**Hand-over note: visit to a builder of wafer inspection microscopes**

They need a motor-driven vertical stage, a short slide that raises and lowers a lens or a sensor for focusing. Their present stage warms the optics, and its flexing cables drop particles near the wafer. They expect to take 300 a year.

What they asked for:

- **Travel:** at least 20 mm.
- **Payload:** 0.1 to 0.7 kg, with its centre of mass up to 40 mm in front of the stage's front face.
- **Motion:** a 1 mm focus step, settled within 50 ms, at most once a second. Between steps it holds position within 0.5 µm, often for hours.
- **Heat:** no more than 3 W given off at the stage while it holds.
- **Room:** 30 mm from the column to the payload, 125 mm wide, and 100 mm high at mid-travel in use, cables not counted.
- **Mass:** 750 g at most without payload, because the column itself moves.
- **Column:** a flat upright face with four tapped M3 holes on a 70 mm square.
- **Payload plates:** already made, with M3 holes on 50 or 70 mm squares, or M4 holes 60 mm across by 50 mm up.
- **Drive:** their own three-phase servo drive, 60 V, 1.7 A rms continuous and 6.8 A for one second. The microscope must pass IEC 61326-1 for interference.
- **Surroundings:** clean-room air at 15 to 35 °C, wiped with isopropanol. There is no compressed air at the column.
- **Shipping:** it travels in the microscope with its payload fitted, and sees 10 g shocks along the travel.
- **Cost:** they will pay a price that leaves us €1,400 to make one.

**Design reasoning**

## Holding still is the hard case

I estimate 0.33 kg for the sliding half, so 0.43 to 1.03 kg moves. A 1 mm step in 30 ms leaves 20 ms to settle. It needs 4 × 0.001 / 0.03² = 4.4 m/s², or 4.6 N on top of holding. That lasts milliseconds, while the weight of 4.2 to 10.1 N lasts for hours and makes the heat.

Two more loads matter:

- The payload's weight acts up to 50 mm in front of the guides: 0.7 × 9.81 × 50 = 343 N·mm.
- A 10 g shock puts 1.03 × 98 = 101 N along the travel.

I choose 25 mm of travel, which spares 2.5 mm at each end for payload plates of different heights.

## Choices sized at the limits

| Choice | Option | Result |
|---|---|---|
| Drive | Screw, 2 mm lead | 2,000 rpm within 15 ms, and a greased nut that wears above the wafer: no |
| | Single-phase voice coil | Each pole must cover a 7.7 mm coil leg plus 20 mm. Its flux needs 0.7 × 27.7 / 1.6 = 12 mm of iron a side, so 35 mm with the gap: too thick |
| | Three-phase ironless motor | Short poles, thin irons, no cogging: **chosen** |
| Weight | Motor alone | 10.1 N takes about 10 W: no |
| | Counterweight | 0.74 kg more to accelerate: no |
| | Coil spring | A change of 0.5 N over 20 mm at 7.25 N needs 290 mm of stretch: no |
| | Magnet in a steel sleeve | Nearly constant force without contact: **chosen** |
| Guides | Recirculating balls | Force ripples as balls enter the load zone, which disturbs a 0.5 µm hold: no |
| | Crossed rollers | No recirculation, and preload removes play: **chosen** |

## Magnets move, cables do not

The coils sit on the base and the magnet track on the carriage, so no cable flexes. This puts about 0.15 kg of track on the moving side.

Two rows of eight magnets, at 10.5 mm pole pitch, face each other on 3 mm irons 11 mm apart. The gap field is about 1.4 × 5.4 / 11 = 0.69 T. Where a pole's flux splits evenly to both sides, the irons carry 0.69 × 5.25 / 3 = 1.2 T, short of saturation. An end magnet's flux can only go one way, so the irons saturate there; what that costs is to be tested. The rows pull on each other with about 200 N, but that force closes through the track's spacer and never reaches the guides.

The potted coil blade is 4.8 mm thick, with 0.4 mm of air on each side. Three coils span five poles, and the middle one is reversed to give three even phases. Each has 98 turns of 2.35 × 0.13 mm wire: 0.0172 × 98 × 0.043 / 0.306 = 0.24 Ω. At 1.7 A the motor gives off 3 × 1.7² × 0.24 = 2.1 W. I estimate 4.6 N there and 18.5 N at 6.8 A, both still to be tested.

## A lift of 7 N beside the slide

The counterbalance would add at least its 20 mm clamp ring to the thickness if it sat behind the slide, so it stands at the right. A fixed 10 mm rod holds magnets in its upper half, and they draw a 35 mm steel sleeve on the carriage upward. Over the whole travel the magnets' lower end stays inside the sleeve and the upper end outside, which keeps the force even. A stronger magnet at the tip helps. I estimate 7.0 to 7.5 N, which balances 0.4 kg, the middle of the payload range.

The motor then holds at most 7.5 − 4.2 = 3.3 N, with about 1.1 W.

Sleeve and rod have 0.5 mm between them. A lip on the bracket, dowels in the clamp and reamed screw holes are meant to keep the error within 0.35 mm; the tolerances must still be added up.

The side position loads the guides with 7.5 × 57 = 428 N·mm. Even if only the end rollers, 56 mm apart, carried it, that is 8 N; the payload adds 6 N. The preload is 100 N.

## Stops, and a lock for the lorry

Limit signals come 0.5 mm past the travel, and rubber bumpers 0.5 mm later. A runaway over 27 mm brings (18.5 + 3.3) × 0.027 = 0.6 J. I expect 4.5 mm of squeeze and 280 N, to be tested; everything else clears by 5 mm. The push during the squeeze adds 0.1 J, so that clearance must be recalculated and, if short, enlarged.

For shipping, an M5 screw threads through the bracket and into the clamp on the carriage, and holds it both ways. It comes out for use.

## Pieces and processes at 300 a year

A casting die at an assumed €25,000 would cost €83 a stage in the first year, and the rail seats would still need grinding. I mill from plate. The cost aim also favours catalogue guide sets over V grooves ground into our own hardened parts.

| Pieces | Material | Process and what it asks |
|---|---|---|
| Base, carriage | Aluminium 6061-T6; steel would add about 0.4 kg | Mill, stress relieve, grind seats: open channels, round pocket corners |
| Bracket, ring clamp, coil holder, cable cap, limit bar | 6061-T6, anodised | Mill: inside radii above the cutter's |
| Cable strap | 6061-T6, anodised | Laser cut: one thickness |
| Back irons | Mild steel S235, nickel plated | Mill and grind: plain prisms |
| Track spacer | 6061-T6, nickel plated | Mill and grind to height |
| Coils | Copper | Wind on a mandrel: round corners |
| Motor board, potting | FR4, epoxy | Etch; pour under vacuum |
| Sleeve | 11SMnPb30, nickel plated | Turn bore and outside in one chucking |
| Rod tube, plugs | Stainless 316, 303 | Saw and ream; turn |
| Rod filler | 6061-T6 | Saw |
| Bumpers | Polyurethane | Cut from sheet |

**Bought:** guide sets with geared anti-creep cages, magnets, a 0.1 µm optical readhead with its scale, dowels, screws and cable. The coil holder's screws, which the magnets pass, are A4, which is not magnetic.

## Order of assembly

1. Screw the guides' inner rails to the base.
2. Bond the magnets to the irons, and join the irons over the spacer in a screw fixture.
3. Fit dowels, bumpers, track, limit bar and scale to the carriage. Lay it on from the front, and screw it to the outer rails.
4. Set the preload with four set screws.
5. Pot coils and board into the holder, clamp the cables, and slide the unit in from below.
6. Fit the readhead, ring clamp, sleeve, rod and bracket, then the shipping screw.

## Check against the brief

| Target | Verdict |
|---|---|
| Travel 20 mm | Met: 25 mm |
| Payload 0.1 to 0.7 kg, 40 mm out | To be tested: 3.3 N needed of 4.6 N. At the bottom of travel the top coil stands 1 mm beyond the magnets, which costs 2 to 3% |
| Step in 50 ms, hold within 0.5 µm | To be tested: the move takes 30 ms, settling is open. Drift over hours must be worked out: 1 K lengthens 25 mm of aluminium by 0.6 µm |
| Heat 3 W | To be tested: 1.1 W motor, 1 W readhead and 0.1 W Hall sensors make 2.2 W |
| 30 × 125 × 100 mm | Met: 25 × 113.5 × 87.2 mm over screw heads |
| 750 g | To be tested: about 630 g by estimate |
| Column and payload holes | Met. The column screws are reached from the front, one pair at each end of travel |
| Customer's drive | To be tested: the windings have so little inductance that the drive probably needs chokes |
| IEC 61326-1 | To be tested: motor and Hall screens are clamped to bare metal in the coil holder, but its contact with the anodised base must be checked |
| Clean room, isopropanol | To be tested for particles: no cable flexes, but the rails have no seals. Bumpers and glue need a wipe test |
| 15 to 35 °C | Not shown: from 20 to 35 °C aluminium outgrows the 24 mm of steel rails by 24 × 0.013 × 15 = 5 µm, so work out the preload left |
| 10 g in shipping | To be tested, once the guides' rating is checked: the end rollers take 101 × 45 / 56 = 81 N from the lock's side position and 61 N from the payload |
| €1,400 | Not costed: served by catalogue guides and milling without dies; needs quotes before release |

Weak spots:

- There is no brake. Without power, any payload but 0.4 kg drifts to a bumper, with about 3.3 × 0.027 = 0.09 J. The buyer must say whether lens and wafer allow it; if not, a brake is needed.
- The lift is fixed, so the motor carries every other payload's difference.
- The windings have no temperature sensor and rely on the drive's current limit. Unless the buyer confirms that limit, the motor board needs a sensor.
- The left M4 holes come within 0.3 mm of the rail screws' counterbores. Cutting these to 5.1 mm, as in the base, would leave 0.5 mm.

design.py (build123d, millimetres) builds the pieces and their assembly, and ends with product, the parts list, where each made piece names the folder of its shop programs. Its other words: bodies: what moves as one, the first standing still; joins: how the copies of a body hold; joints: a tree, each at 0 in the pose drawn; after: joints that move first; holds_by: the pair that keeps a setting, or hand, or load; stops: copies that meet at the end of a range; couples: gears, screws, belts and cables; cables: drawn only; order: each copy with the way it comes from, and how far; show: about six seconds of the product at work; stands: false if it is held, hung or bolted down; mounted: what a wall, door or bench holds; comes_out: pulls right out; along: threaded on before the wire is fixed; part_of: the larger machine; in_place: wound, tied or threaded where it sits; carries: the load of its use; yearly: how many are made in a year; spec: the ratings, loads, sizes and flows of such a product; harnesses: wires and cables with their ends, holds and runs, cut to length. Part 1 of 2:

FILE: design.py
"""Vertical linear motor stage: crossed roller guides, moving magnet track, magnetic counterbalance."""
from collections import namedtuple
from math import acos, atan2, cos, degrees, hypot, pi, radians, sin, sqrt, tan

from build123d import *


# Stage: x across, y back from the carriage's lands, z up from the middle
WIDTH, LENGTH, THICK = 83, 84, 25
SIDE, END = WIDTH / 2, LENGTH / 2
STROKE, OVERRUN = 12.5, 1  # each way; the limits trip halfway through the overrun
REACH = STROKE + OVERRUN  # to the bumpers
RELIEF_W, RELIEF = 40.5, 0.3  # between the mounting lands, front and back
OUTER_SQUARE, INNER_SQUARE, M4_SPAN = 70, 50, 60  # ISO metric mounting patterns; like stages stack on the outer one

# Crossed roller guides, size 2, bought as matched sets with anti-creep cages
GUIDE_L, GUIDE_R, GUIDE_Y = -25.5, 30.8, 10  # roller centre lines
RAIL, RAIL_GAP, RAIL_HOLE, RAIL_EDGE = 6, 0.8, 3.7, 0.25
RAIL_FRONT, RAIL_BACK = GUIDE_Y - RAIL / 2, GUIDE_Y + RAIL / 2
RAIL_Z = [15 * i for i in range(-2, 3)]
ROLLER_D, ROLLER_L, ROLLER_PITCH, ROLLERS = 2, 1.8, 4, 14
ROLLER_Z = sorted(s * ROLLER_PITCH * (i + 1) for s in (-1, 1) for i in range(ROLLERS // 2))
ROLLER_PLACES = [Location((0, 0, z), (90, 45 * (-1)**i, 0)) for i, z in enumerate(ROLLER_Z)]
CAGE_L, CAGE_W, CAGE_T, CAGE_PLAY = 62, 5.4, 0.5, 0.1
MODULE, TEETH, PRESSURE, BACKLASH = 0.2, 16, 25, 0.03  # anti-creep gear
PITCH_R = MODULE * TEETH / 2
PINION_W, AXLE_D, AXLE_L = 0.5, 0.5, 1.4
RACK_W, RACK_TIP, RACK_GAPS = 0.7, 0.15, 35  # sunk in the groove's root, beyond the rollers' reach

# Magnet track: two like back irons on a spacer, carried by the carriage
TRACK_X, TRACK_Y, TRACK_W = -15, 4, 25
IRON_T, IRON_GROOVE, SPACER_W, SPACER_H = 3, 0.8, 6, 11
POLE, POLES = 10.5, 8
MAGNET_W, MAGNET_L, MAGNET_T = 13, 10.4, 2.7
SPACER_X, GAP_Y = TRACK_X + SPACER_W / 2, TRACK_Y + IRON_T + SPACER_H / 2
MAGNET_X = TRACK_X + TRACK_W - MAGNET_W / 2
GROOVE_W = TRACK_W - SPACER_W - MAGNET_W
TRACK_Z, IRON_Z = [-2 * POLE, 0, 2 * POLE], [POLE * i for i in (-3, -1, 1, 3)]

# Coil unit: x across from the coils' middle, y up, z forward from the board's back
COIL_RISE, AIR_GAP = 4.5, 0.4
BLADE_T = SPACER_H - 2 * (MAGNET_T + AIR_GAP)
COIL_PITCH = 5 * POLE / 3  # three coils to five poles; the middle one is connected the other way round
COIL_Y = [COIL_PITCH * i for i in (-1, 0, 1)]
EYE_L, EYE_W, EYE_R, LEG = 8.2, 1.8, 0.5, 7.7
TURNS, WIRE = 98, (2.35, 0.13)  # two discs of flat wire, bare size; enamel and bond coat add 0.025
TAIL_Y, TAIL_END = 5, 13.2
BLADE_LEFT, BLOCK_L, RESIN = -12.1, 54, 0.3  # RESIN insulates coil ends and board in the holder's slot
HOLDER_W, HOLDER_H, NECK_W, LUG_W, LUG_L, CAP_T = 9, 17, 1.5, 4.5, 6, 4.5
BOARD_T, BOARD_FOOT, KEY_D = 0.6, -35.5, 3
CABLE_PITCH, CABLE_GROOVE, MOTOR_CABLE, HALL_CABLE = 10, 4, 4.1, 3.8
SQUEEZE, BEAD, BEAD_W = 0.1, 0.3, 0.5  # cap and strap seat on metal; a bead across each groove bites into the jacket
BEAD_END = 1  # the deep groove ends in a ball, centred so far from the bead
JACKET_L, STUB_L = 6, 8

# Carriage and base
WEB_Y, SHELF_Y, SCALE_Y, SHOULDER_X = 3.2, 6.7, 11.3, -15.2
LEDGE_X, LEDGE_L, POCKET_R = 22, 58, 2.8  # metal round the inner right holes
PRELOAD_GAP, SIDE_HOLE_Y, END_HOLE_Y, END_HOLE_X = 0.1, 9.7, 3, 28
WING_Y, FLOOR_Y, CHANNEL_L, CHANNEL_R = 15, 22, -16, 20
WING_MID = (WING_Y + THICK) / 2
SEAT_Y, SEAT_W, SEAT_L, SEAT_R = 23, 1, 78, 2.8  # a rebate in the base's back edge lines the bracket up

# End stops: a post on the base's left rib runs between two bumpers, which are shut in a pocket of the carriage
STOP_X, SIGHT_D = -18, 4
STOP_Z, STOP_L, STOP_TOP = 4.5, 5, 1.8
BUMPER_W, BUMPER_H, BUMPER_L, NEST = 4, 5, 12, 3  # 95 Shore A; a runaway at peak thrust, 0.6 J, squeezes one by 4.5 with 280 N
STOP_POCKET_W, STOP_POCKET_R, STOP_FLOOR = 7, 1.6, 1.5  # with room for the rubber to bulge
STOP_POCKET_L, CRUSH = STOP_L + 2 * (REACH + BUMPER_L), 5  # all else clears the travel by CRUSH

# Encoder
BAR_W, BAR_H, BAR_L, BAR_R = 4.5, 5, 84.6, 1
BAR_X = -SIDE + BAR_W / 2
LIMIT_D, LIMIT_T, BAR_SCREW_Z = 2, 1, 28
LIMIT_Z = STROKE + OVERRUN / 2 + LIMIT_D / 2  # a magnet's leading edge trips the limit
SCALE_W, SCALE_L, SCALE_T, RIDE = 5, 50, 0.2, 2.1
HEAD_W, HEAD_H, HEAD_L, HEAD_SCREW_Y, HEAD_SCREW_Z = 15.5, 10, 35, 17.5, 11.5  # only its screw heads stand out
HEAD_Y = SCALE_Y + SCALE_T + RIDE
BAY_L, BAY_R = 40.6, 2.8
LEAD_X, LEAD_Y, LEAD_D, LEAD_END = -28.5, 20.7, 4, -92
STRAP_Z, STRAP_PITCH, STRAP_W, STRAP_T, STRAP_POCKET = -24.2, 10, 5.6, 2, 6
LEAD_FLOOR, STRAP_Y = [LEAD_Y + s * (LEAD_D - SQUEEZE) / 2 for s in (-1, 1)]
PLAY = 0.2

# Counterbalance: the magnets in the rod's upper half draw the steel sleeve upward without touching it. x and y from the rod's axis
ROD_X, ROD_Y, ROD_D, ROD_BORE = 59.5, 12.5, 10, 8.6
EAR_T, EAR_W, EAR_FRONT, EAR_R, ROOT_R, WEB_T = 4.5, 12, -5.3, 4, 3, 6
ROD_L = LENGTH - 2 * EAR_T
WALL_X, WEB_FRONT, WEB_BACK = SIDE - ROD_X, WING_Y - ROD_Y, THICK - RELIEF - ROD_Y
LIP_W, LIP_L, LIP_Y, WEB_SCREW_Z = SEAT_W - PLAY, 70, SEAT_Y - ROD_Y, 30
SLEEVE_D, SLEEVE_BORE, SLEEVE_L, SLEEVE_Z, SLIP, EDGE = 15, 11, 35, -0.8, 0.03, 0.3  # lip, dowels and reamed ears centre the rod within 0.35
CORE_D, CORE_L, TIP_L = 8.4, 30, 6  # a stronger tip magnet keeps the lift at 7.0 to 7.5 N over the whole stroke
PLUG_D, PLUG_L, FLANGE, FILLER_D, FILLER_L = 8.8, 3, 0.6, 8, 32.5
TUBE_L = ROD_L - 2 * (FLANGE + SLIP)  # the plugs' flanges seat on the tube, and the rod slips between the ears
CORE_TOP = TUBE_L / 2 + FLANGE - PLUG_L - TIP_L
CLAMP_Z, CLAMP_H, CLAMP_R = 7.5, 8, 10
FOOT_T, FOOT_W, FOOT_L, FOOT_Y = 4, 7, 22, SIDE_HOLE_Y - ROD_Y
SLIT_Y, SLIT, JAW_X, JAW_Y, JAW_R, PINCH_X = FOOT_Y + FOOT_W / 2, 0.6, -11.5, 4.5, 3.3, -9.5  # slit and jaw
DOWELS, DOWEL_D, DOWEL_L, DOWEL_IN, DOWEL_PLAY = [(4.5, -2), (11, 3)], 2, 6, 3.5, 0.02  # y on the carriage, z from the ring
LONG_X, LONG_Y, LONG_PROUD, LONG_GROOVE = -11.5, WING_MID - ROD_Y, 2, 6
LONG_L, TOE_R, TOE_H = 45, 3.6, 5  # shipping lock: the long screw is threaded through the bracket and into the clamp's toe
TOE_Z = -1.5  # the toe's top lies below the pinch screw's thread
GROOVE_TOP, LONG_TIP = ROD_L / 2 - PLAY - LONG_GROOVE / 2, END + LONG_PROUD - LONG_L
WAY_X, WAY_Y, WAY_Z = LONG_X - TOE_R - 2 * PLAY, LONG_Y - TOE_R - 2 * PLAY, CLAMP_Z + TOE_Z - TOE_H / 2  # the toe's way in the web
WAY_L, GATE_H = TOE_H + 2 * (REACH + CRUSH + POCKET_R), TOE_H + 1

# Steps along the travel: name, from x, to x, floor y
CARRIAGE_STEPS = [
    ("scale seat", -SIDE, GUIDE_L - RAIL, SCALE_Y),
    ("rail seats", GUIDE_L - RAIL, GUIDE_R + RAIL + PRELOAD_GAP, RAIL_FRONT),
    ("inner rail relief", GUIDE_L, GUIDE_R, SHELF_Y),
    ("track seat", SHOULDER_X, LEDGE_X, TRACK_Y),
    ("cable room", TRACK_X + TRACK_W, LEDGE_X, WEB_Y)]
BASE_STEPS = [
    ("motor channel", CHANNEL_L, CHANNEL_R, FLOOR_Y),
    ("left rail seat", -SIDE, GUIDE_L + RAIL, RAIL_BACK),
    ("left wing", -SIDE, GUIDE_L, WING_Y),
    ("right rail seat", GUIDE_R - RAIL, SIDE, RAIL_BACK),
    ("right wing", GUIDE_R, SIDE, WING_Y)]

# The coil holder lies in the channel's corner and ends flush with the base
BOARD_Y = GAP_Y + BLADE_T / 2 + BOARD_T
HOLDER_X, HOLDER_T, HOLDER_FOOT = CHANNEL_R - MAGNET_X, FLOOR_Y - BOARD_Y, -END - COIL_RISE
LUG = (HOLDER_X - LUG_W, HOLDER_FOOT + LUG_L / 2, HOLDER_H / 2 - HOLDER_T)  # middle of its clamping face
CABLES = {-CABLE_PITCH / 2: MOTOR_CABLE, CABLE_PITCH / 2: HALL_CABLE}  # diameter at each groove of the cap
BOARD_LEFT, BOARD_RIGHT = HOLDER_X - HOLDER_W, HOLDER_X - NECK_W
SLOT_TOP = BOARD_T + BLADE_T + RESIN
KEYS = [((BOARD_LEFT + BOARD_RIGHT) / 2, s * COIL_PITCH / 2) for s in (-1, 1)]  # the resin enters here, and keys the blade in its slot
MOTOR_PADS, MOTOR_PAD_D = [(13.7, 2 * i - 34) for i in range(3)], 0.8
LATCH_Y, LATCH_X, LATCH_ROOM = [y - COIL_PITCH / 2 for y in COIL_Y], 9.7, (5.2, 3, 1.9)  # a Hall latch and its capacitor below each coil
HALL_PADS, HALL_PAD_D = [(8.55, -29.3 - 1.27 * i) for i in range(5)], 0.6

# Holes: the face they open in, mouths, diameter, depth, tapped or not, counterbore (d, depth), countersink d, reamed or not
Holes = namedtuple("Holes", "face places d depth tapped bore sink reamed", defaults=(False, None, None, False))
FRONT, BACK, LEFT, RIGHT, UP, DOWN = (0, -1, 0), (0, 1, 0), (-1, 0, 0), (1, 0, 0), (0, 0, 1), (0, 0, -1)
PITCH = {1.6: 0.35, 2: 0.4, 2.5: 0.45, 3: 0.5, 4: 0.7, 5: 0.8}
TAP, RUN_OUT, BOTH = True, 2, (-1, 1)  # the drill goes RUN_OUT pitches past the thread
REAM_STOCK, REAM_RUN_OUT = 0.2, 0.8


def corners(across, along, y):
    return [(i * across / 2, y, k * along / 2) for i in BOTH for k in BOTH]


CARRIAGE_HOLES = {
    "rail screws": Holes(FRONT, [(GUIDE_L - RAIL_HOLE, 0, z) for z in RAIL_Z if z]
                         + [(GUIDE_R + RAIL_HOLE, 0, z) for z in RAIL_Z], 2.9, RAIL_FRONT, bore=(5.5, 2.8)),
    "payload M3": Holes(FRONT, corners(OUTER_SQUARE, OUTER_SQUARE, 0) + corners(INNER_SQUARE, INNER_SQUARE, 0)
                        + [(s * INNER_SQUARE / 2, 0, 0) for s in BOTH], 3, 4.5, TAP),
    "payload M4": Holes(FRONT, corners(M4_SPAN, INNER_SQUARE, 0), 4, 4, TAP),  # the left pair nearly meets the rail screws' counterbores
    "track screws": Holes(FRONT, [(SPACER_X, RELIEF, z) for z in TRACK_Z], 2.5, 5, TAP),
    "sight hole": Holes(FRONT, [(STOP_X, RELIEF, 0)], SIGHT_D, STOP_FLOOR),
    "bar screws": Holes(BACK, [(BAR_X, SCALE_Y - BAR_H, s * BAR_SCREW_Z) for s in BOTH], 1.6, 3.5, TAP),
    "preload": Holes(RIGHT, [(SIDE, SIDE_HOLE_Y, z) for z in (*RAIL_Z[:2], CLAMP_Z, RAIL_Z[4])], 2.5, 5.5, TAP),
    "clamp foot": Holes(RIGHT, [(SIDE, SIDE_HOLE_Y, z) for z in RAIL_Z[2:4]], 3, 5.5, TAP),
    "dowels": Holes(RIGHT, [(SIDE, y, CLAMP_Z + z) for y, z in DOWELS], DOWEL_D, 4, reamed=True),
    "accessories": Holes(UP, [(x, END_HOLE_Y, END) for x in (-38, -END_HOLE_X, END_HOLE_X, 36)], 2.5, 3.5, TAP)}
BASE_HOLES = {
    "rail screws": Holes(BACK, [(x, THICK, z) for x in (GUIDE_L + RAIL_HOLE, GUIDE_R - RAIL_HOLE) for z in RAIL_Z],
                         2.9, THICK - RAIL_BACK, bore=(5.1, 5.5)),
    "holder screws": Holes(BACK, [(CHANNEL_R - HOLDER_W / 2, THICK - RELIEF, COIL_RISE + y) for y in COIL_Y],
                           2.2, THICK - FLOOR_Y, sink=4.5),
    "strap screws": Holes(BACK, [(LEAD_X + s * STRAP_PITCH / 2, STRAP_Y, STRAP_Z) for s in BOTH], 2, 5, TAP),
    "mounting": Holes(FRONT, corners(OUTER_SQUARE, OUTER_SQUARE, WING_Y), 3.4, THICK - WING_Y, bore=(6, 3.3)),
    "readhead": Holes(LEFT, [(HEAD_W - SIDE, HEAD_SCREW_Y, s * HEAD_SCREW_Z) for s in BOTH], 2.5, 5.5, TAP),
    "bracket": Holes(RIGHT, [(SIDE, WING_MID, s * WEB_SCREW_Z) for s in BOTH], 3, 6, TAP),
    "accessories": Holes(UP, [(s * END_HOLE_X, WING_MID, END) for s in BOTH], 2.5, 5, TAP)}
RAIL_HOLES = {
    "rail screws": Holes(BACK, [(RAIL_HOLE, RAIL / 2, z) for z in RAIL_Z], 2.5, RAIL, TAP),
    "top end": Holes(UP, [(RAIL_HOLE, 0, END)], 2, 5, TAP),
    "bottom end": Holes(DOWN, [(RAIL_HOLE, 0, -END)], 2, 5, TAP)}
IRON_HOLES = {
    "iron screws": Holes(BACK, [(0, IRON_T, z) for z in IRON_Z], 2.2, IRON_T, bore=(4.1, 2.1)),
    "track screws": Holes(BACK, [(0, IRON_T, z) for z in TRACK_Z], 4.8, IRON_T)}
SPACER_HOLES = {
    "iron screws": Holes(BACK, [(0, SPACER_H / 2, z) for z in IRON_Z], 2, SPACER_H / 2 + PLAY, TAP),
    "front iron screws": Holes(FRONT, [(0, -SPACER_H / 2, z) for z in IRON_Z], 2, SPACER_H / 2 + PLAY, TAP),
    "track screws": Holes(BACK, [(0, SPACER_H / 2, z) for z in TRACK_Z], 2.7, SPACER_H, bore=(4.8, 1.3))}
BAR_HOLES = {
    "bar screws": Holes(BACK, [(0, 0, s * BAR_SCREW_Z) for s in BOTH], 1.8, BAR_H, bore=(3.2, 1.8)),
    "limit magnets": Holes(BACK, [(0, 0, s * LIMIT_Z) for s in BOTH], 1, BAR_H, bore=(LIMIT_D + 0.1, LIMIT_T))}
HOLDER_HOLES = {
    "resin keys": Holes(UP, [(x, y, HOLDER_H - HOLDER_T) for x, y in KEYS], KEY_D, 5),
    "holder screws": Holes(DOWN, [(HOLDER_X - HOLDER_W / 2, y, -HOLDER_T) for y in COIL_Y], 2, 4.5, TAP),
    "cap screw": Holes(LEFT, [LUG], 2.5, LUG_W + 1, TAP)}
CAP_HOLES = {"cap screw": Holes(LEFT, [(-CAP_T, 0, 0)], 2.7, CAP_T, bore=(4.8, 2.6))}
STRAP_HOLES = {"strap screws": Holes(UP, [(s * STRAP_PITCH / 2, 0, STRAP_T) for s in BOTH], 2.2, STRAP_T, sink=4.5)}
HEAD_HOLES = {"screws": Holes(LEFT, [(0, HEAD_SCREW_Y - HEAD_Y, s * HEAD_SCREW_Z) for s in BOTH], 2.7, HEAD_W)}
BRACKET_HOLES = {
    "rod top": Holes(UP, [(0, 0, END)], 3.1, EAR_T + PLAY, bore=(8.5, 2), reamed=True),
    "rod bottom": Holes(DOWN, [(0, 0, -END)], 3.1, EAR_T + PLAY, bore=(8.5, 2), reamed=True),
    "long screw": Holes(UP, [(LONG_X, LONG_Y, END)], 5, 6.5, TAP),
    "web screws": Holes(RIGHT, [(WALL_X + WEB_T, LONG_Y, s * WEB_SCREW_Z) for s in BOTH], 3.4, WEB_T, bore=(6.2, 4))}
CLAMP_HOLES = {
    "foot screws": Holes(RIGHT, [(WALL_X + FOOT_T, FOOT_Y, z - CLAMP_Z) for z in RAIL_Z[2:4]], 3.4, FOOT_T, bore=(5.9, 1.5)),
    "dowels": Holes(LEFT, [(WALL_X, y - ROD_Y, z) for y, z in DOWELS], DOWEL_D + DOWEL_PLAY, 3, reamed=True),
    "long screw": Holes(UP, [(LONG_X, LONG_Y, TOE_Z)], 5, TOE_H + 2, TAP, sink=5.2),
    "pinch screw": Holes(FRONT, [(PINCH_X, -CLAMP_R, 0)], 2.7, CLAMP_R + SLIT_Y, bore=(5.5, 2.5)),
    "jaw thread": Holes(FRONT, [(PINCH_X, SLIT_Y, 0)], 2.5, 6, TAP)}

# Screw heads: diameter, height, key or recess size
CAP = {1.6: (3, 1.6, 1.5), 2: (3.8, 2, 1.5), 2.5: (4.5, 2.5, 2)}  # ISO 4762
PAN = {2: (4, 1.6, 2), 5: (9.5, 3.7, 4.8)}  # ISO 7045
BUTTON, SUNK = (5.7, 1.65, 2), (4.48, 1.24, 1.3)  # ISO 7380 M3, ISO 10642 M2

MIN, MID, MAX = Align.MIN, Align.CENTER, Align.MAX
ABOVE, BELOW = (MID, MID, MIN), (MID, MID, MAX)


def pilot(h):
    """Diameter and depth of the drill that goes before a tap or reamer."""
    if h.tapped:
        return h.d - PITCH[h.d], h.depth + RUN_OUT * PITCH[h.d]
    return round(h.d - REAM_STOCK, 1), h.depth + REAM_RUN_OUT


def drill(table):
    """Cuts a table of holes in the part being built."""
    for h in table.values():
        with Locations(*[Plane(p, z_dir=h.face) for p in h.places]):
            Cylinder(h.d / 2, h.depth, align=BELOW, mode=Mode.SUBTRACT)
            if h.tapped or h.reamed:
                d, depth = pilot(h)
                Cylinder(d / 2, depth, align=BELOW, mode=Mode.SUBTRACT)
            if h.bore:
                Cylinder(h.bore[0] / 2, h.bore[1], align=BELOW, mode=Mode.SUBTRACT)
            if h.sink:
                Cone(0, h.sink / 2, h.sink / 2, align=BELOW, mode=Mode.SUBTRACT)


def span(x0, x1, y0, y1, mode=Mode.ADD):
    """A rectangle between limits, in the sketch being built."""
    with Locations((x0, y0)):
        Rectangle(x1 - x0, y1 - y0, align=MIN, mode=mode)


def nearest(sketch, *points):
    return [sketch.vertices().sort_by_distance((*p, 0))[0] for p in points]


def make_base():
    with BuildPart() as base:
        with BuildSketch():
            span(-SIDE, SIDE, RAIL_FRONT, THICK)
            span(-RELIEF_W / 2, RELIEF_W / 2, THICK - RELIEF, THICK, Mode.SUBTRACT)
            for _, x0, x1, floor in BASE_STEPS:
                span(x0, x1, 0, floor, Mode.SUBTRACT)
        extrude(amount=END, both=True)
        with BuildSketch(Plane.XY.offset(STOP_Z)):  # stop post
            span(GUIDE_L + RAIL, CHANNEL_L, STOP_TOP, RAIL_FRONT)
        extrude(amount=STOP_L / 2, both=True)
        back = Plane.XZ.offset(-THICK)
        with BuildSketch(back), Locations((SIDE - SEAT_W, 0)):  # seat for the bracket's lip
            RectangleRounded(3 * SEAT_R, SEAT_L, SEAT_R, align=(MIN, MID))
        extrude(amount=THICK - SEAT_Y, mode=Mode.SUBTRACT)
        with BuildSketch(back), Locations((-SIDE, 0)):  # readhead bay
            RectangleRounded(2 * HEAD_W, BAY_L, BAY_R)
        extrude(amount=THICK - WING_Y, mode=Mode.SUBTRACT)
        with BuildSketch(back):  # groove for the encoder lead
            span(LEAD_X - (LEAD_D + PLAY) / 2, LEAD_X + (LEAD_D + PLAY) / 2, -END, 0)
        extrude(amount=THICK - LEAD_FLOOR, mode=Mode.SUBTRACT)
        with Locations((LEAD_X, LEAD_FLOOR, STRAP_Z)):  # bead under the strap
            Box(LEAD_D + PLAY, 2 * BEAD, BEAD_W)
        with BuildSketch(back), Locations((LEAD_X, STRAP_Z)):
            SlotCenterToCenter(STRAP_PITCH, STRAP_POCKET)
        extrude(amount=THICK - STRAP_Y, mode=Mode.SUBTRACT)
        drill(BASE_HOLES)
    return base.part


def make_carriage():
    with BuildPart() as carriage:
        with BuildSketch() as section:
            span(-SIDE, SIDE, 0, RAIL_BACK)
            span(-RELIEF_W / 2, RELIEF_W / 2, 0, RELIEF, Mode.SUBTRACT)
            for _, x0, x1, floor in CARRIAGE_STEPS:
                span(x0, x1, floor, THICK, Mode.SUBTRACT)
            span(-SIDE, BAR_W - SIDE, SCALE_Y - BAR_H, THICK, Mode.SUBTRACT)  # rebate for the limit bar
            fillet(nearest(section, (BAR_W - SIDE, SCALE_Y - BAR_H)), BAR_R / 2)
        extrude(amount=END, both=True)
        x0, x1 = TRACK_X + TRACK_W, GUIDE_R - RAIL
        with BuildSketch(Plane.XZ.offset(-WEB_Y)), Locations(*[((x0 + x1) / 2, s * END) for s in BOTH]):
            RectangleRounded(x1 - x0, LENGTH - LEDGE_L, POCKET_R)
        extrude(amount=-THICK, mode=Mode.SUBTRACT)
        with BuildSketch(Plane.XZ.offset(-STOP_FLOOR)), Locations((STOP_X, STOP_Z)):  # stop pocket, with a nest for each bumper
            RectangleRounded(STOP_POCKET_W, STOP_POCKET_L, STOP_POCKET_R)
            SlotOverall(STOP_POCKET_L + 2 * NEST, BUMPER_W, rotation=90)
        extrude(amount=-THICK, mode=Mode.SUBTRACT)
        drill(CARRIAGE_HOLES)
    return carriage.part


def make_rail():
    """The origin is on the rollers' centre line."""
    half, slope = (pi * MODULE / 2 + BACKLASH) / 2, tan(radians(PRESSURE))
    flank = [(PITCH_R + x, half - x * slope) for x in (-MODULE, 1.25 * MODULE)]
    with BuildPart() as rail:
        with BuildSketch() as section:
            span(RAIL_GAP / 2, RAIL, -RAIL / 2, RAIL / 2)
            chamfer(section.vertices().group_by(Axis.X)[-1], RAIL_EDGE)
            Rectangle(ROLLER_D, ROLLER_D, rotation=45, mode=Mode.SUBTRACT)
            Rectangle(2 * (PITCH_R - RACK_TIP), RACK_W, mode=Mode.SUBTRACT)
        extrude(amount=END, both=True)
        with BuildSketch(Plane.XZ), GridLocations(0, pi * MODULE, 1, RACK_GAPS):
            Polygon(*[(x, -z) for x, z in flank], *flank[::-1], align=None)
        extrude(amount=RACK_W / 2, both=True, mode=Mode.SUBTRACT)
        drill(RAIL_HOLES)
    return rail.part


def make_pinion():
    base_r, root_r = PITCH_R * cos(radians(PRESSURE)), PITCH_R - 1.25 * MODULE

    def involute(r):
        return tan(acos(base_r / r)) - acos(base_r / r)

    half = (pi * MODULE / 2 - BACKLASH) / (2 * PITCH_R) + involute(PITCH_R)
    flank = [(r * cos(half - involute(r)), r * sin(half - involute(r))) for r in (base_r, PITCH_R, PITCH_R + MODULE)]
    with BuildSketch() as tooth:
        with BuildLine():
            Line((0, 0), flank[0])
            ThreePointArc(*flank)
            mirror(about=Plane.XZ)
            Line(flank[2], (flank[2][0], -flank[2][1]))
        make_face()
    with BuildPart() as pinion:
        with BuildSketch():
            Circle(root_r)
            with PolarLocations(0, TEETH):
                add(tooth.sketch)
        extrude(amount=PINION_W / 2, both=True)
        Cylinder(AXLE_D / 2, AXLE_L)
    return pinion.part


def make_cage():
    """A strip with a square core that rides in the grooves; its pockets close round the rollers and the pinion's axle."""
    with BuildPart() as cage:
        with BuildSketch():
            Rectangle(CAGE_T, CAGE_W)
            Rectangle(ROLLER_D - CAGE_PLAY, ROLLER_D - CAGE_PLAY, rotation=45)
        extrude(amount=CAGE_L / 2, both=True)
        with Locations(*ROLLER_PLACES):
            Cylinder((ROLLER_D + CAGE_PLAY) / 2, ROLLER_D, mode=Mode.SUBTRACT)
        with Locations(Plane.XZ):
            Cylinder(PITCH_R + MODULE + CAGE_PLAY, PINION_W + CAGE_PLAY, mode=Mode.SUBTRACT)
            Cylinder((AXLE_D + SLIP) / 2, AXLE_L + CAGE_PLAY, mode=Mode.SUBTRACT)
    return cage.part


def make_back_iron():
    """The origin is in the middle of the face that lies on the spacer."""
    with BuildPart() as iron:
        with BuildSketch():
            span(-SPACER_W / 2, TRACK_W - SPACER_W / 2, 0, IRON_T)
            span(SPACER_W / 2, SPACER_W / 2 + GROOVE_W, 0, IRON_GROOVE, Mode.SUBTRACT)
        extrude(amount=END, both=True)
        drill(IRON_HOLES)
    return iron.part


def make_track_spacer():
    with BuildPart() as spacer:
        Box(SPACER_W, SPACER_H, LENGTH)
        drill(SPACER_HOLES)
    return spacer.part


def make_coil():
    with BuildPart() as coil:
        with BuildSketch():
            RectangleRounded(EYE_L + 2 * LEG, EYE_W + 2 * LEG, EYE_R + LEG)
            RectangleRounded(EYE_L, EYE_W, EYE_R, mode=Mode.SUBTRACT)
        extrude(amount=BLADE_T)
        with Locations(*[(TAIL_END, s * TAIL_Y) for s in BOTH]):  # start and finish leads lie on the board's pads
            Box(LEG, *WIRE, align=(MAX, MID, MIN))
    return coil.part


def make_potting():
    coil, board = make_coil(), make_motor_board()
    with BuildPart() as potting:
        with BuildSketch(Plane.XZ):
            span(BLADE_LEFT, BOARD_LEFT, BOARD_T, BOARD_T + BLADE_T)
            span(BOARD_LEFT - RESIN, BOARD_RIGHT, -RESIN, SLOT_TOP)
        extrude(amount=BLOCK_L / 2, both=True)
        with BuildSketch(), Locations(*[(0, y) for y in COIL_Y]):  # the mould holds each coil by its eye
            RectangleRounded(EYE_L, EYE_W, EYE_R)
        extrude(amount=SLOT_TOP, mode=Mode.SUBTRACT)
        with Locations(*[(x, y, SLOT_TOP) for x, y in KEYS]):
            Cylinder(KEY_D / 2, HOLDER_H - HOLDER_T - SLOT_TOP, align=ABOVE)
        add(board, mode=Mode.SUBTRACT)
        with Locations(*[(BOARD_LEFT + 0.5, y, BOARD_T) for y in LATCH_Y]):
            Box(*LATCH_ROOM, align=(MIN, MID, MIN), mode=Mode.SUBTRACT)
        with Locations(*[(0, y, BOARD_T) for y in COIL_Y]):
            add(coil, mode=Mode.SUBTRACT)
    return potting.part


def make_motor_board():
    with BuildPart() as board:
        with BuildSketch():
            span(BOARD_LEFT, BOARD_RIGHT, BOARD_FOOT, BLOCK_L / 2)
            for places, d in ((MOTOR_PADS, MOTOR_PAD_D), (HALL_PADS, HALL_PAD_D)):
                with Locations(*places):
                    Circle(d / 2, mode=Mode.SUBTRACT)
        extrude(amount=BOARD_T)
    return board.part


def cable_grooves(side):
    """Half of each cable's seat, in the part being built: a shallow groove, deepened from both ends up to the bead."""
    for z, d in CABLES.items():
        x = side * (d - SQUEEZE - CABLE_GROOVE) / 2
        with Locations((x - side * BEAD / 2, 0, z)):
            Cylinder(CABLE_GROOVE / 2, LUG_L, rotation=(90, 0, 0), mode=Mode.SUBTRACT)
        with Locations(*[Plane((x, s * BEAD_END, z), z_dir=(0, s, 0)) for s in BOTH]):
            Cylinder(CABLE_GROOVE / 2, LUG_L / 2, align=ABOVE, mode=Mode.SUBTRACT)
            Sphere(CABLE_GROOVE / 2, mode=Mode.SUBTRACT)


def make_coil_holder():
    with BuildPart() as holder:
        with BuildSketch(Plane.XY.offset(-HOLDER_T)):
            span(BOARD_LEFT, HOLDER_X, -BLOCK_L / 2, BLOCK_L / 2)
            span(BOARD_RIGHT, HOLDER_X, HOLDER_FOOT, 0)  # the neck leaves room for the motor's wires
            span(LUG[0], HOLDER_X, HOLDER_FOOT, HOLDER_FOOT + LUG_L)
        extrude(amount=HOLDER_H)
        with BuildSketch(Plane.XZ):  # the slot's cheeks hold the blade and take its heat
            span(BOARD_LEFT, BOARD_RIGHT, -RESIN, SLOT_TOP)
        extrude(amount=BLOCK_L / 2, both=True, mode=Mode.SUBTRACT)
        with Locations(LUG):
            cable_grooves(1)
        drill(HOLDER_HOLES)
    return holder.part


def make_cable_cap():
    with BuildPart() as cap:
        Box(CAP_T, LUG_L, HOLDER_H - 2 * PLAY, align=(MAX, MID, MID))
        cable_grooves(-1)
        drill(CAP_HOLES)
    return cap.part


def make_cable_strap():
    with BuildPart() as strap:
        with BuildSketch():
            SlotCenterToCenter(STRAP_PITCH, STRAP_W)
        extrude(amount=STRAP_T)
        drill(STRAP_HOLES)
    return strap.part


def make_limit_bar():
    with BuildPart() as bar:
        with BuildSketch() as section:
            Rectangle(BAR_W, BAR_H, align=(MID, MAX))
            fillet(nearest(section, (BAR_W / 2, -BAR_H)), BAR_R)
        extrude(amount=BAR_L / 2, both=True)
        drill(BAR_HOLES)
    return bar.part


def make_readhead():
    with BuildPart() as head:
        Box(HEAD_W, HEAD_H, HEAD_L, align=(MIN, MIN, MID))
        drill(HEAD_HOLES)
    return head.part


def make_bracket():
    ear = EAR_W / 2
    with BuildPart() as bracket:
        with BuildSketch() as plan:
            span(WALL_X, ear, WEB_FRONT, WEB_BACK)
            span(-ear, ear, EAR_FRONT, WEB_BACK)
            fillet(nearest(plan, (-ear, EAR_FRONT), (ear, EAR_FRONT), (ear, WEB_BACK)), EAR_R)
            fillet(nearest(plan, (-ear, WEB_FRONT)), ROOT_R)
        extrude(amount=END, both=True)
        with BuildSketch(Plane.XZ):  # window between the ears
            RectangleRounded(-2 * (WALL_X + WEB_T), ROD_L, ROOT_R)
        extrude(amount=THICK, both=True, mode=Mode.SUBTRACT)
        with BuildSketch():  # lip
            span(WALL_X - LIP_W, WALL_X, LIP_Y, WEB_BACK)
        extrude(amount=LIP_L / 2, both=True)
        with Locations((LONG_X, LONG_Y, GROOVE_TOP)):  # the long screw lies half sunk in the web
            Cylinder(LONG_GROOVE / 2, GROOVE_TOP - WAY_Z, align=BELOW, mode=Mode.SUBTRACT)
            Sphere(LONG_GROOVE / 2, mode=Mode.SUBTRACT)
        with BuildSketch(Plane.YZ.offset(LONG_X)):
            SlotCenterPoint((LONG_Y, WAY_Z), (LONG_Y, GROOVE_TOP), LONG_GROOVE)
        extrude(amount=ROOT_R, mode=Mode.SUBTRACT)
        with BuildSketch(Plane.YZ.offset(WAY_X)), Locations((WAY_Y, WAY_Z)):  # the toe's way, and the gate by which it enters
            RectangleRounded(EAR_W, WAY_L, POCKET_R, align=(MIN, MID))
            Rectangle(WEB_T, GATE_H)
        extrude(amount=TOE_R, mode=Mode.SUBTRACT)
        drill(BRACKET_HOLES)
    return bracket.part


def clamp_plan():
    with BuildSketch() as plan:
        Circle(CLAMP_R)
        span(WALL_X, 0, -CLAMP_R, SLIT_Y)
        span(JAW_X, 0, 0, JAW_Y)
        fillet(nearest(plan, (-sqrt(CLAMP_R**2 - JAW_Y**2), JAW_Y)), JAW_R)
    return plan.sketch


def toe_plan(left):
    """From x = left to the ring, which its back meets at a tangent."""
    corner = (LONG_X, LONG_Y + TOE_R)
    angle = atan2(corner[1], corner[0]) - acos(CLAMP_R / hypot(*corner))
    front, tangent = LONG_Y - TOE_R, (CLAMP_R * cos(angle), CLAMP_R * sin(angle))
    with BuildSketch() as plan:
        span(left, LONG_X, front, LONG_Y + TOE_R)
        Polygon((LONG_X, front), (tangent[0], front), tangent, corner, align=None)
    return plan.sketch


def make_ring_clamp():
    plan, toe = clamp_plan(), toe_plan(LONG_X - TOE_R)
    with BuildPart() as clamp:
        extrude(plan, CLAMP_H / 2, both=True)
        with Locations((WALL_X, FOOT_Y)):
            Box(FOOT_T, FOOT_W, FOOT_L, align=(MIN, MID, MID))
        extrude(Pos(0, 0, TOE_Z) * toe, -TOE_H)
        with BuildSketch():
            Circle(SLEEVE_D / 2)
            span(WALL_X, 0, SLIT_Y, SLIT_Y + SLIT)
        extrude(amount=FOOT_L / 2, both=True, mode=Mode.SUBTRACT)
        drill(CLAMP_HOLES)
    return clamp.part


def make_round(d, length, bore=0, edge=0):
    with BuildPart() as piece:
        Cylinder(d / 2, length)
        if edge:
            chamfer(piece.edges().filter_by(GeomType.CIRCLE), edge)
        if bore:
            Hole(bore / 2)
    return piece.part


def make_block(x, y, z):
    with BuildPart() as block:
        Box(x, y, z)
    return block.part


def make_sleeve():
    return make_round(SLEEVE_D - SLIP, SLEEVE_L, SLEEVE_BORE, EDGE)


def make_rod_tube():
    with BuildPart() as tube:
        Cylinder(ROD_D / 2, TUBE_L)
        Hole(ROD_BORE / 2)
        with Locations(*[(0, 0, s * TUBE_L / 2) for s in BOTH]):  # reamed for the plugs
            Cylinder(PLUG_D / 2, 2 * PLUG_L, mode=Mode.SUBTRACT)
    return tube.part


def make_rod_plug():
    """The flange is at the bottom."""
    with BuildPart() as plug:
        Cylinder((PLUG_D - 2 * SLIP) / 2, PLUG_L)
        with Locations((0, 0, -PLUG_L / 2)):
            Cylinder(ROD_D / 2, FLANGE, align=ABOVE)
        rims = plug.edges().filter_by(GeomType.CIRCLE).sort_by(Axis.Z)
        chamfer([rims[0], rims[-1]], PLAY)
        Hole(3 / 2)
    return plug.part


def make_rod_filler():
    return make_round(FILLER_D, FILLER_L)


def make_limit_magnet():
    with BuildPart() as magnet:
        Cylinder(LIMIT_D / 2, LIMIT_T, align=ABOVE)
    return magnet.part


def make_dowel():
    with BuildPart() as dowel:
        Cylinder(DOWEL_D / 2, DOWEL_L, align=ABOVE)
        chamfer(dowel.edges().filter_by(GeomType.CIRCLE), PLAY)
    return dowel.part


def make_bumper():
    """The origin is in the face that is struck; the round root sits in its nest."""
    with BuildPart() as bumper:
        with BuildSketch():
            SlotOverall(2 * (BUMPER_L + NEST), BUMPER_W, rotation=90)
            split(bisect_by=Plane.ZX)
        extrude(amount=BUMPER_H / 2, both=True)
    return bumper.part


def socket(top, key, depth):
    """A hexagon socket in the part being built."""
    with BuildSketch(Plane.XY.offset(top)) as hexagon:
        RegularPolygon(key / 2, 6, major_radius=False)
    extrude(hexagon.sketch, -depth, mode=Mode.SUBTRACT)


def make_cap_screw(d, length):
    head_d, head_h, key = CAP[d]
    with BuildPart() as screw:
        Cylinder(head_d / 2, head_h, align=ABOVE)
        chamfer(screw.edges().sort_by(Axis.Z)[-1], d / 10)
        Cylinder(d / 2, length, align=BELOW)
        socket(head_h, key, head_h / 2)
    return screw.part


def make_button_screw(d, length):
    head_d, head_h, key = BUTTON
    with BuildPart() as screw:
        Cylinder(head_d / 2, head_h, align=ABOVE)
        fillet(screw.edges().sort_by(Axis.Z)[-1], 0.95 * head_h)
        Cylinder(d / 2, length, align=BELOW)
        socket(head_h, key, head_h / 2)
    return screw.part


def make_sunk_screw(d, length):
    head_d, head_h, key = SUNK
    with BuildPart() as screw:
        Cone(d / 2, head_d / 2, head_h, align=BELOW)
        Cylinder(d / 2, length, align=BELOW)
        socket(0, key, head_h / 2)
    return screw.part


def make_pan_screw(d, length):
    head_d, head_h, cross = PAN[d]
    with BuildPart() as screw:
        Cylinder(head_d / 2, head_h, align=ABOVE)
        fillet(screw.edges().sort_by(Axis.Z)[-1], head_h / 2)
        Cylinder(d / 2, length, align=BELOW)
        with BuildSketch(Plane.XZ, Plane.YZ):
            Polygon((cross / 2, head_h), (-cross / 2, head_h), (0, head_h / 4), align=None)
        extrude(amount=d / 10, both=True, mode=Mode.SUBTRACT)
    return screw.part


def make_set_screw(d, length):
    with BuildPart() as screw:
        Cylinder(d / 2, length, align=BELOW)
        socket(0, d / 2, d / 2)
    return screw.part


def seats(frame, holes):
    """Where the screws of these holes bear, on a piece placed at frame."""
    return [frame * Plane(p, z_dir=holes.face).offset(-holes.bore[1] if holes.bore else 0).location for p in holes.places]

STAGE = Pos(0, 0, END + PAN[2][1])  # the rails' end screws are the lowest pieces
COIL_UNIT = STAGE * Location((MAGNET_X, BOARD_Y, COIL_RISE), (90, 0, 0))
TRACK = STAGE * Pos(SPACER_X, GAP_Y)
IRONS = [TRACK * Rot(turn, 0, 0) * Pos(0, SPACER_H / 2) for turn in (180, 0)]
GUIDES = [STAGE * Pos(x, GUIDE_Y) for x in (GUIDE_L, GUIDE_R)]
RAILS = [guide * Rot(0, 0, turn) for guide, turn in zip(GUIDES * 2, (0, 180, 180, 0))]  # inner pair, then outer
BAR = STAGE * Pos(BAR_X, SCALE_Y)
HEAD = STAGE * Pos(-SIDE, HEAD_Y)
STRAP = STAGE * Location((LEAD_X, STRAP_Y, STRAP_Z), (-90, 0, 0))
ROD = STAGE * Pos(ROD_X, ROD_Y)
CLAMP = ROD * Pos(0, 0, CLAMP_Z)

if __name__ == "__main__":
    rail, cage, pinion = make_rail(), make_cage(), make_pinion()
    iron, coil, plug, bumper = make_back_iron(), make_coil(), make_rod_plug(), make_bumper()
    roller, magnet = make_round(ROLLER_D, ROLLER_L, edge=0.15), make_block(MAGNET_W, MAGNET_T, MAGNET_L)
    button, sunk, end_screw = make_button_screw(3, 6), make_sunk_screw(2, 6), make_pan_screw(2, 4)
    assembly = Compound(children=[
        STAGE * make_base(),  # Base-1
        STAGE * make_carriage(),  # Carriage-1
        *[place * rail for place in RAILS],  # Rail
        *[guide * cage for guide in GUIDES],  # Cage
        *[guide * Rot(90, 0, 0) * pinion for guide in GUIDES],  # Pinion
        *[guide * place * roller for guide in GUIDES for place in ROLLER_PLACES],  # Roller
        *[seat * end_screw for place in RAILS for end in ("top end", "bottom end") for seat in seats(place, RAIL_HOLES[end])],  # End screw
        *[seat * make_cap_screw(2.5, 12) for seat in seats(STAGE, BASE_HOLES["rail screws"])],  # Inner rail screw
        *[seat * make_cap_screw(2.5, 10) for seat in seats(STAGE, CARRIAGE_HOLES["rail screws"])],  # Outer rail screw
        *[seat * Pos(0, 0, GUIDE_R + RAIL + 3 - SIDE) * make_set_screw(2.5, 3) for seat in seats(STAGE, CARRIAGE_HOLES["preload"])],  # Preload screw
        *[STAGE * Location((STOP_X, STOP_FLOOR + BUMPER_H / 2, STOP_Z + s * (STOP_L / 2 + REACH)), (90 * s, 0, 0)) * bumper for s in (1, -1)],  # Bumper
        TRACK * make_track_spacer(),  # Track spacer-1
        *[place * iron for place in IRONS],  # Back iron
        *[place * Pos(MAGNET_X - SPACER_X, -MAGNET_T / 2, POLE * (i + 0.5) - END) * magnet for place in IRONS for i in range(POLES)],  # Track magnet
        *[seat * make_cap_screw(2, 5) for place in IRONS for seat in seats(place, IRON_HOLES["iron screws"])],  # Iron screw
        *[seat * make_cap_screw(2.5, 16) for seat in seats(TRACK, SPACER_HOLES["track screws"])],  # Track screw
        COIL_UNIT * make_coil_holder(),  # Coil holder-1
        COIL_UNIT * make_motor_board(),  # Motor board-1
        COIL_UNIT * make_potting(),  # Potting-1
        *[COIL_UNIT * Pos(0, y, BOARD_T) * coil for y in COIL_Y],  # Coil
        COIL_UNIT * Pos(LUG) * make_cable_cap(),  # Cable cap-1
        *[seat * make_cap_screw(2.5, 6) for seat in seats(COIL_UNIT * Pos(LUG), CAP_HOLES["cap screw"])],  # Cap screw
        STRAP * make_cable_strap(),  # Cable strap-1
        *[seat * sunk for seat in seats(STAGE, BASE_HOLES["holder screws"]) + seats(STRAP, STRAP_HOLES["strap screws"])],  # Countersunk screw
        BAR * make_limit_bar(),  # Limit bar-1
        *[seat * make_cap_screw(1.6, 6) for seat in seats(BAR, BAR_HOLES["bar screws"])],  # Bar screw
        *[seat * make_limit_magnet() for seat in seats(BAR, BAR_HOLES["limit magnets"])],  # Limit magnet
        STAGE * Pos((BAR_W - SIDE + GUIDE_L - RAIL) / 2, SCALE_Y + SCALE_T / 2) * make_block(SCALE_W, SCALE_T, SCALE_L),  # Scale-1
        HEAD * make_readhead(),  # Readhead-1
        *[seat * make_cap_screw(2.5, 20) for seat in seats(HEAD, HEAD_HOLES["screws"])],  # Readhead screw
        ROD * make_bracket(),  # Bracket-1
        CLAMP * make_ring_clamp(),  # Ring clamp-1
        *[seat * Pos(0, 0, -DOWEL_IN) * make_dowel() for seat in seats(STAGE, CARRIAGE_HOLES["dowels"])],  # Dowel
        ROD * Pos(0, 0, SLEEVE_Z) * make_sleeve(),  # Sleeve-1
        ROD * make_rod_tube(),  # Rod tube-1
        *[ROD * Rot(turn, 0, 0) * Pos(0, 0, (PLUG_L - TUBE_L) / 2 - FLANGE) * plug for turn in (0, 180)],  # Rod plug
        ROD * Pos(0, 0, CORE_TOP + TIP_L / 2) * make_round(CORE_D, TIP_L),  # Tip magnet-1
        ROD * Pos(0, 0, CORE_TOP - CORE_L / 2) * make_round(CORE_D, CORE_L),  # Rod magnet-1
        ROD * Pos(0, 0, CORE_TOP - CORE_L - FILLER_L / 2) * make_rod_filler(),  # Rod filler-1
        *[seat * button for seat in seats(CLAMP, CLAMP_HOLES["foot screws"])],  # Button screw
        *[seat * button for seat in seats(ROD, BRACKET_HOLES["web screws"])],  # Button screw
        *[seat * make_button_screw(3, 5) for holes in ("rod top", "rod bottom") for seat in seats(ROD, BRACKET_HOLES[holes])],  # Rod screw
        *[seat * make_cap_screw(2.5, 12) for seat in seats(CLAMP, CLAMP_HOLES["pinch screw"])],  # Pinch screw
        ROD * Pos(LONG_X, LONG_Y, END + LONG_PROUD) * make_pan_screw(5, LONG_L),  # Long screw-1
    ])


def copies(name, last, first=1):
    return [f"{name}-{i}" for i in range(first, last + 1)]


def point(frame, *xyz):
    return list((frame * Pos(*xyz)).position)


def put(names, way, travel=30):
    return {"put": names, "from": way, "travel": travel}


def cable_harness(name, pads, side, d, stripped, wire, cores):
    """Cores soldered into the motor board; the cable goes on to the servo drive.
    Its screen is folded back over the jacket, where the cap presses it into the holder's bare groove: this earths the stage."""
    def on_cable(y):
        return point(COIL_UNIT, LUG[0], LUG[1] + y, LUG[2] - side * CABLE_PITCH / 2)

    return {"name": name, "after": "Potting-1",
            "ends": {"board": {"board": "Motor board-1", "ref": pads, "out": [0, side, 0]},
                     "jacket": {"by": "strip", "at": on_cable(JACKET_L), "along": DOWN},
                     "drive": {"by": "open", "at": on_cable(-STUB_L), "out": UP}},
            "holds": {"cap": {"by": "Cable cap-1", "at": on_cable(0), "along": DOWN, "after": "Cable cap-1"}},
            "runs": [["board", stripped, "jacket"], ["jacket", JACKET_L, "cap", STUB_L, "drive"]],
            "wires": [[net, f"board.{i}", f"jacket.{i}", f"{wire} {colour}", amps] for i, (net, colour, amps) in enumerate(cores, 1)],
            "cables": [{"kind": f"{len(cores)}x{wire} screened cable", "d": d, "from": "jacket", "to": "drive",
                        "cores": [[net, str(i), str(i), colour, amps] for i, (net, colour, amps) in enumerate(cores, 1)]}]}


ALUMINIUM, BLACK = "aluminium 6061-T6", "#1e2025 anodised"
MADE = {
    "Base": (ALUMINIUM, BLACK), "Bracket": (ALUMINIUM, BLACK),
    "Carriage": (ALUMINIUM, BLACK),  # its two lands are lapped bright after anodising
    "Ring clamp": (ALUMINIUM, BLACK), "Limit bar": (ALUMINIUM, BLACK), "Coil holder": (ALUMINIUM, BLACK),
    "Cable cap": (ALUMINIUM, BLACK), "Cable strap": (ALUMINIUM, BLACK), "Rod filler": (ALUMINIUM, "aluminium"),
    "Back iron": ("mild steel S235", "nickel"), "Track spacer": (ALUMINIUM, "nickel"),  # the spacer carries no flux
    "Coil": ("copper winding", "copper"), "Potting": ("cast epoxy", "black plastic"), "Motor board": ("FR4", "green plastic"),
    "Sleeve": ("free-cutting steel 11SMnPb30", "#8a857b matt nickel"), "Rod tube": ("stainless steel 316", "stainless steel"),
    "Rod plug": ("stainless steel 303", "stainless steel"), "Bumper": ("rubber PU", "black rubber")}
BLACK_SCREWS = {  # these and the end screws go in with thread locker
    "Inner rail screw": "ISO4762 M2.5x12", "Outer rail screw": "ISO4762 M2.5x10", "Preload screw": "ISO4026 M2.5x3",
    "Iron screw": "ISO4762 M2x5", "Track screw": "ISO4762 M2.5x16", "Bar screw": "ISO4762 M1.6x6", "Rod screw": "ISO7380 M3x5",
    "Readhead screw": "ISO4762 M2.5x20", "Button screw": "ISO7380 M3x6", "Pinch screw": "ISO4762 M2.5x12"}
BRIGHT_SCREWS = {  # A4 is not magnetic, so the passing track does not cog on it
    "End screw": "ISO7045 M2x4", "Cap screw": "ISO4762 M2.5x6 A4", "Countersunk screw": "ISO10642 M2x6 A4"}
GUIDE_SET = "crossed roller guide set, size 2, 84 long, stainless, with rack and pinion anti-creep cage"
RAIL_THREADS = [{"male": False, "d": h.d, "pitch": PITCH[h.d], "from": p, "to": list(Vector(p) - Vector(h.face) * h.depth)}
                for h in RAIL_HOLES.values() for p in h.places]
AMPS, VOLTS, THRUST, PEAK_THRUST = 1.7, 60, 4.6, 18.5  # peak at 6.8 A for a second; the drive limits I2t
UNLOCKED = 360 * (CLAMP_Z + TOE_Z + REACH + CRUSH + PLAY - LONG_TIP) / PITCH[5]  # the long screw, backed out so far, frees the whole travel
ROWS = [copies("Track magnet", POLES * n, POLES * (n - 1) + 1) for n in (1, 2)]
CAGED = [copies("Roller", ROLLERS * n, ROLLERS * (n - 1) + 1) for n in (1, 2)]

product = {
    "name": "Vertical linear motor stage with magnetic counterbalance",
    "yearly": 300,
    "pieces": {
        **{name: {"folder": name.lower().replace(" ", "_"), "material": material, "finish": finish}
           for name, (material, finish) in MADE.items()},
        **{name: {"bought": size, "finish": "blackened steel"} for name, size in BLACK_SCREWS.items()},
        **{name: {"bought": size, "finish": "stainless steel"} for name, size in BRIGHT_SCREWS.items()},
        "Long screw": {"bought": "pan head screw ISO 7045 M5 x 45 with nylon locking strip", "material": "stainless steel 304",
                       "finish": "stainless steel", "grams": 7.1,
                       "threads": [{"male": True, "d": 5, "pitch": PITCH[5], "from": [0, 0, 0], "to": [0, 0, -LONG_L]}]},
        "Dowel": {"bought": "ISO2338 2x6", "finish": "ground steel"},
        "Rail": {"bought": GUIDE_SET, "material": "stainless steel 440C", "finish": "stainless steel", "grams": 19.5, "threads": RAIL_THREADS},
        "Roller": {"bought": GUIDE_SET, "material": "stainless steel 440C", "finish": "ground steel", "grams": 0.04},
        "Cage": {"bought": GUIDE_SET, "material": "acetal (POM)", "finish": "white plastic", "grams": 0.3},
        "Pinion": {"bought": GUIDE_SET, "material": "stainless steel 440C", "finish": "stainless steel", "grams": 0.03},
        # polarity alternates along each row, and unlike poles face across the gap
        "Track magnet": {"bought": "block magnet NdFeB N52 13 x 10.4 x 2.7", "material": "magnet NdFeB", "finish": "nickel", "grams": 2.7},
        # the two rod magnets are bonded end to end in a jig, north poles on the same side, and go into the tube as one
        "Rod magnet": {"bought": "rod magnet NdFeB N30 8.4 x 30, magnetised across", "material": "magnet NdFeB", "finish": "nickel", "grams": 12.5},
        "Tip magnet": {"bought": "rod magnet NdFeB N52 8.4 x 6, magnetised across", "material": "magnet NdFeB", "finish": "nickel", "grams": 2.5},
        "Limit magnet": {"bought": "MAGNET 2x1", "finish": "nickel"},
        "Scale": {"bought": "adhesive tape scale 5 x 50, 20 micron pitch, with reference mark", "material": "steel", "finish": "gold", "grams": 0.4},
        "Readhead": {"bought": "optical encoder readhead 5 V 1 W, 0.1 micron, with limit sensors and lead",
                     "material": "aluminium", "finish": "aluminium", "grams": 10}},
    "bodies": {
        "base": ["Base-1"],
        "carriage": ["Carriage-1", "Rail-3", "Rail-4", *copies("End screw", 8, 5), *copies("Outer rail screw", 9),
                     *copies("Preload screw", 4), *copies("Bumper", 2), "Track spacer-1", *copies("Back iron", 2),
                     *copies("Track magnet", 2 * POLES), *copies("Iron screw", 8), *copies("Track screw", 3), "Limit bar-1",
                     *copies("Bar screw", 2), *copies("Limit magnet", 2), "Scale-1", "Ring clamp-1", "Sleeve-1",
                     *copies("Button screw", 2), "Pinch screw-1", *copies("Dowel", 2)],
        "lock": ["Long screw-1"],
        **{f"cage {n}": [f"Cage-{n}", *CAGED[n - 1]] for n in (1, 2)},
        **{f"pinion {n}": [f"Pinion-{n}"] for n in (1, 2)}},
    "joins": [
        *[[name, f"Back iron-{n}", "glue"] for n in (1, 2) for name in ROWS[n - 1]],
        *[["Potting-1", name, "glue"] for name in ("Coil holder-1", "Motor board-1", *copies("Coil", 3))],
        *[[name, "Motor board-1", "solder"] for name in copies("Coil", 3)],
        *[[name, "Carriage-1", "glue"] for name in copies("Bumper", 2)],  # by their roots only
        *[[name, "Carriage-1", "press"] for name in copies("Dowel", 2)],
        *[[name, "Limit bar-1", "glue"] for name in copies("Limit magnet", 2)],
        *[[name, "Rod tube-1", "glue"] for name in ("Rod magnet-1", "Tip magnet-1", *copies("Rod plug", 2))],
        *[[name, "Rod magnet-1", "glue"] for name in ("Tip magnet-1", "Rod filler-1")],
        ["Scale-1", "Carriage-1", "glue"],
        ["Ring clamp-1", "Sleeve-1", "clamp"]],
    "joints": [
        {"name": "lift", "type": "slide", "on": "base", "moves": "carriage", "at": point(GUIDES[0], 0, 0, 0), "axis": UP,
         "range": [-REACH, REACH], "after": {"lock": UNLOCKED}, "holds_by": ["Long screw-1", "Ring clamp-1"]},
        # its nylon strip keeps the setting; it goes home for shipping and comes right out for use
        {"name": "lock", "type": "screw", "on": "base", "moves": "lock", "at": point(ROD, LONG_X, LONG_Y, END), "axis": UP, "pitch": PITCH[5],
         "range": [360 * rise / PITCH[5] for rise in (-LONG_PROUD, LONG_L)], "comes_out": True, "holds_by": ["Long screw-1", "Bracket-1"]},
        *[{"name": f"cage {n}", "type": "slide", "on": "base", "moves": f"cage {n}", "at": point(guide, 0, 0, 0), "axis": UP,
           "range": [-REACH / 2, REACH / 2]} for n, guide in enumerate(GUIDES, 1)],
        *[{"name": f"pinion {n}", "type": "hinge", "on": f"cage {n}", "moves": f"pinion {n}", "at": point(guide, 0, 0, 0), "axis": axis}
          for n, guide, axis in zip((1, 2), GUIDES, (BACK, FRONT))]],
    "couples": [  # the pinions only keep the cages in step, and carry no payload
        *[{"follows": f"pinion {n}", "drive": "lift", "ratio": degrees(0.5 / PITCH_R), "between": [f"Pinion-{n}", f"Rail-{n + 2}"]} for n in (1, 2)],
        *[{"follows": f"cage {n}", "drive": f"pinion {n}", "ratio": radians(PITCH_R), "between": [f"Rail-{n}", f"Pinion-{n}"]} for n in (1, 2)]],
    "stops": [{"joint": "lift", "at": s * REACH, "between": ["Base-1", f"Bumper-{n}"]} for n, s in enumerate(BOTH, 1)],
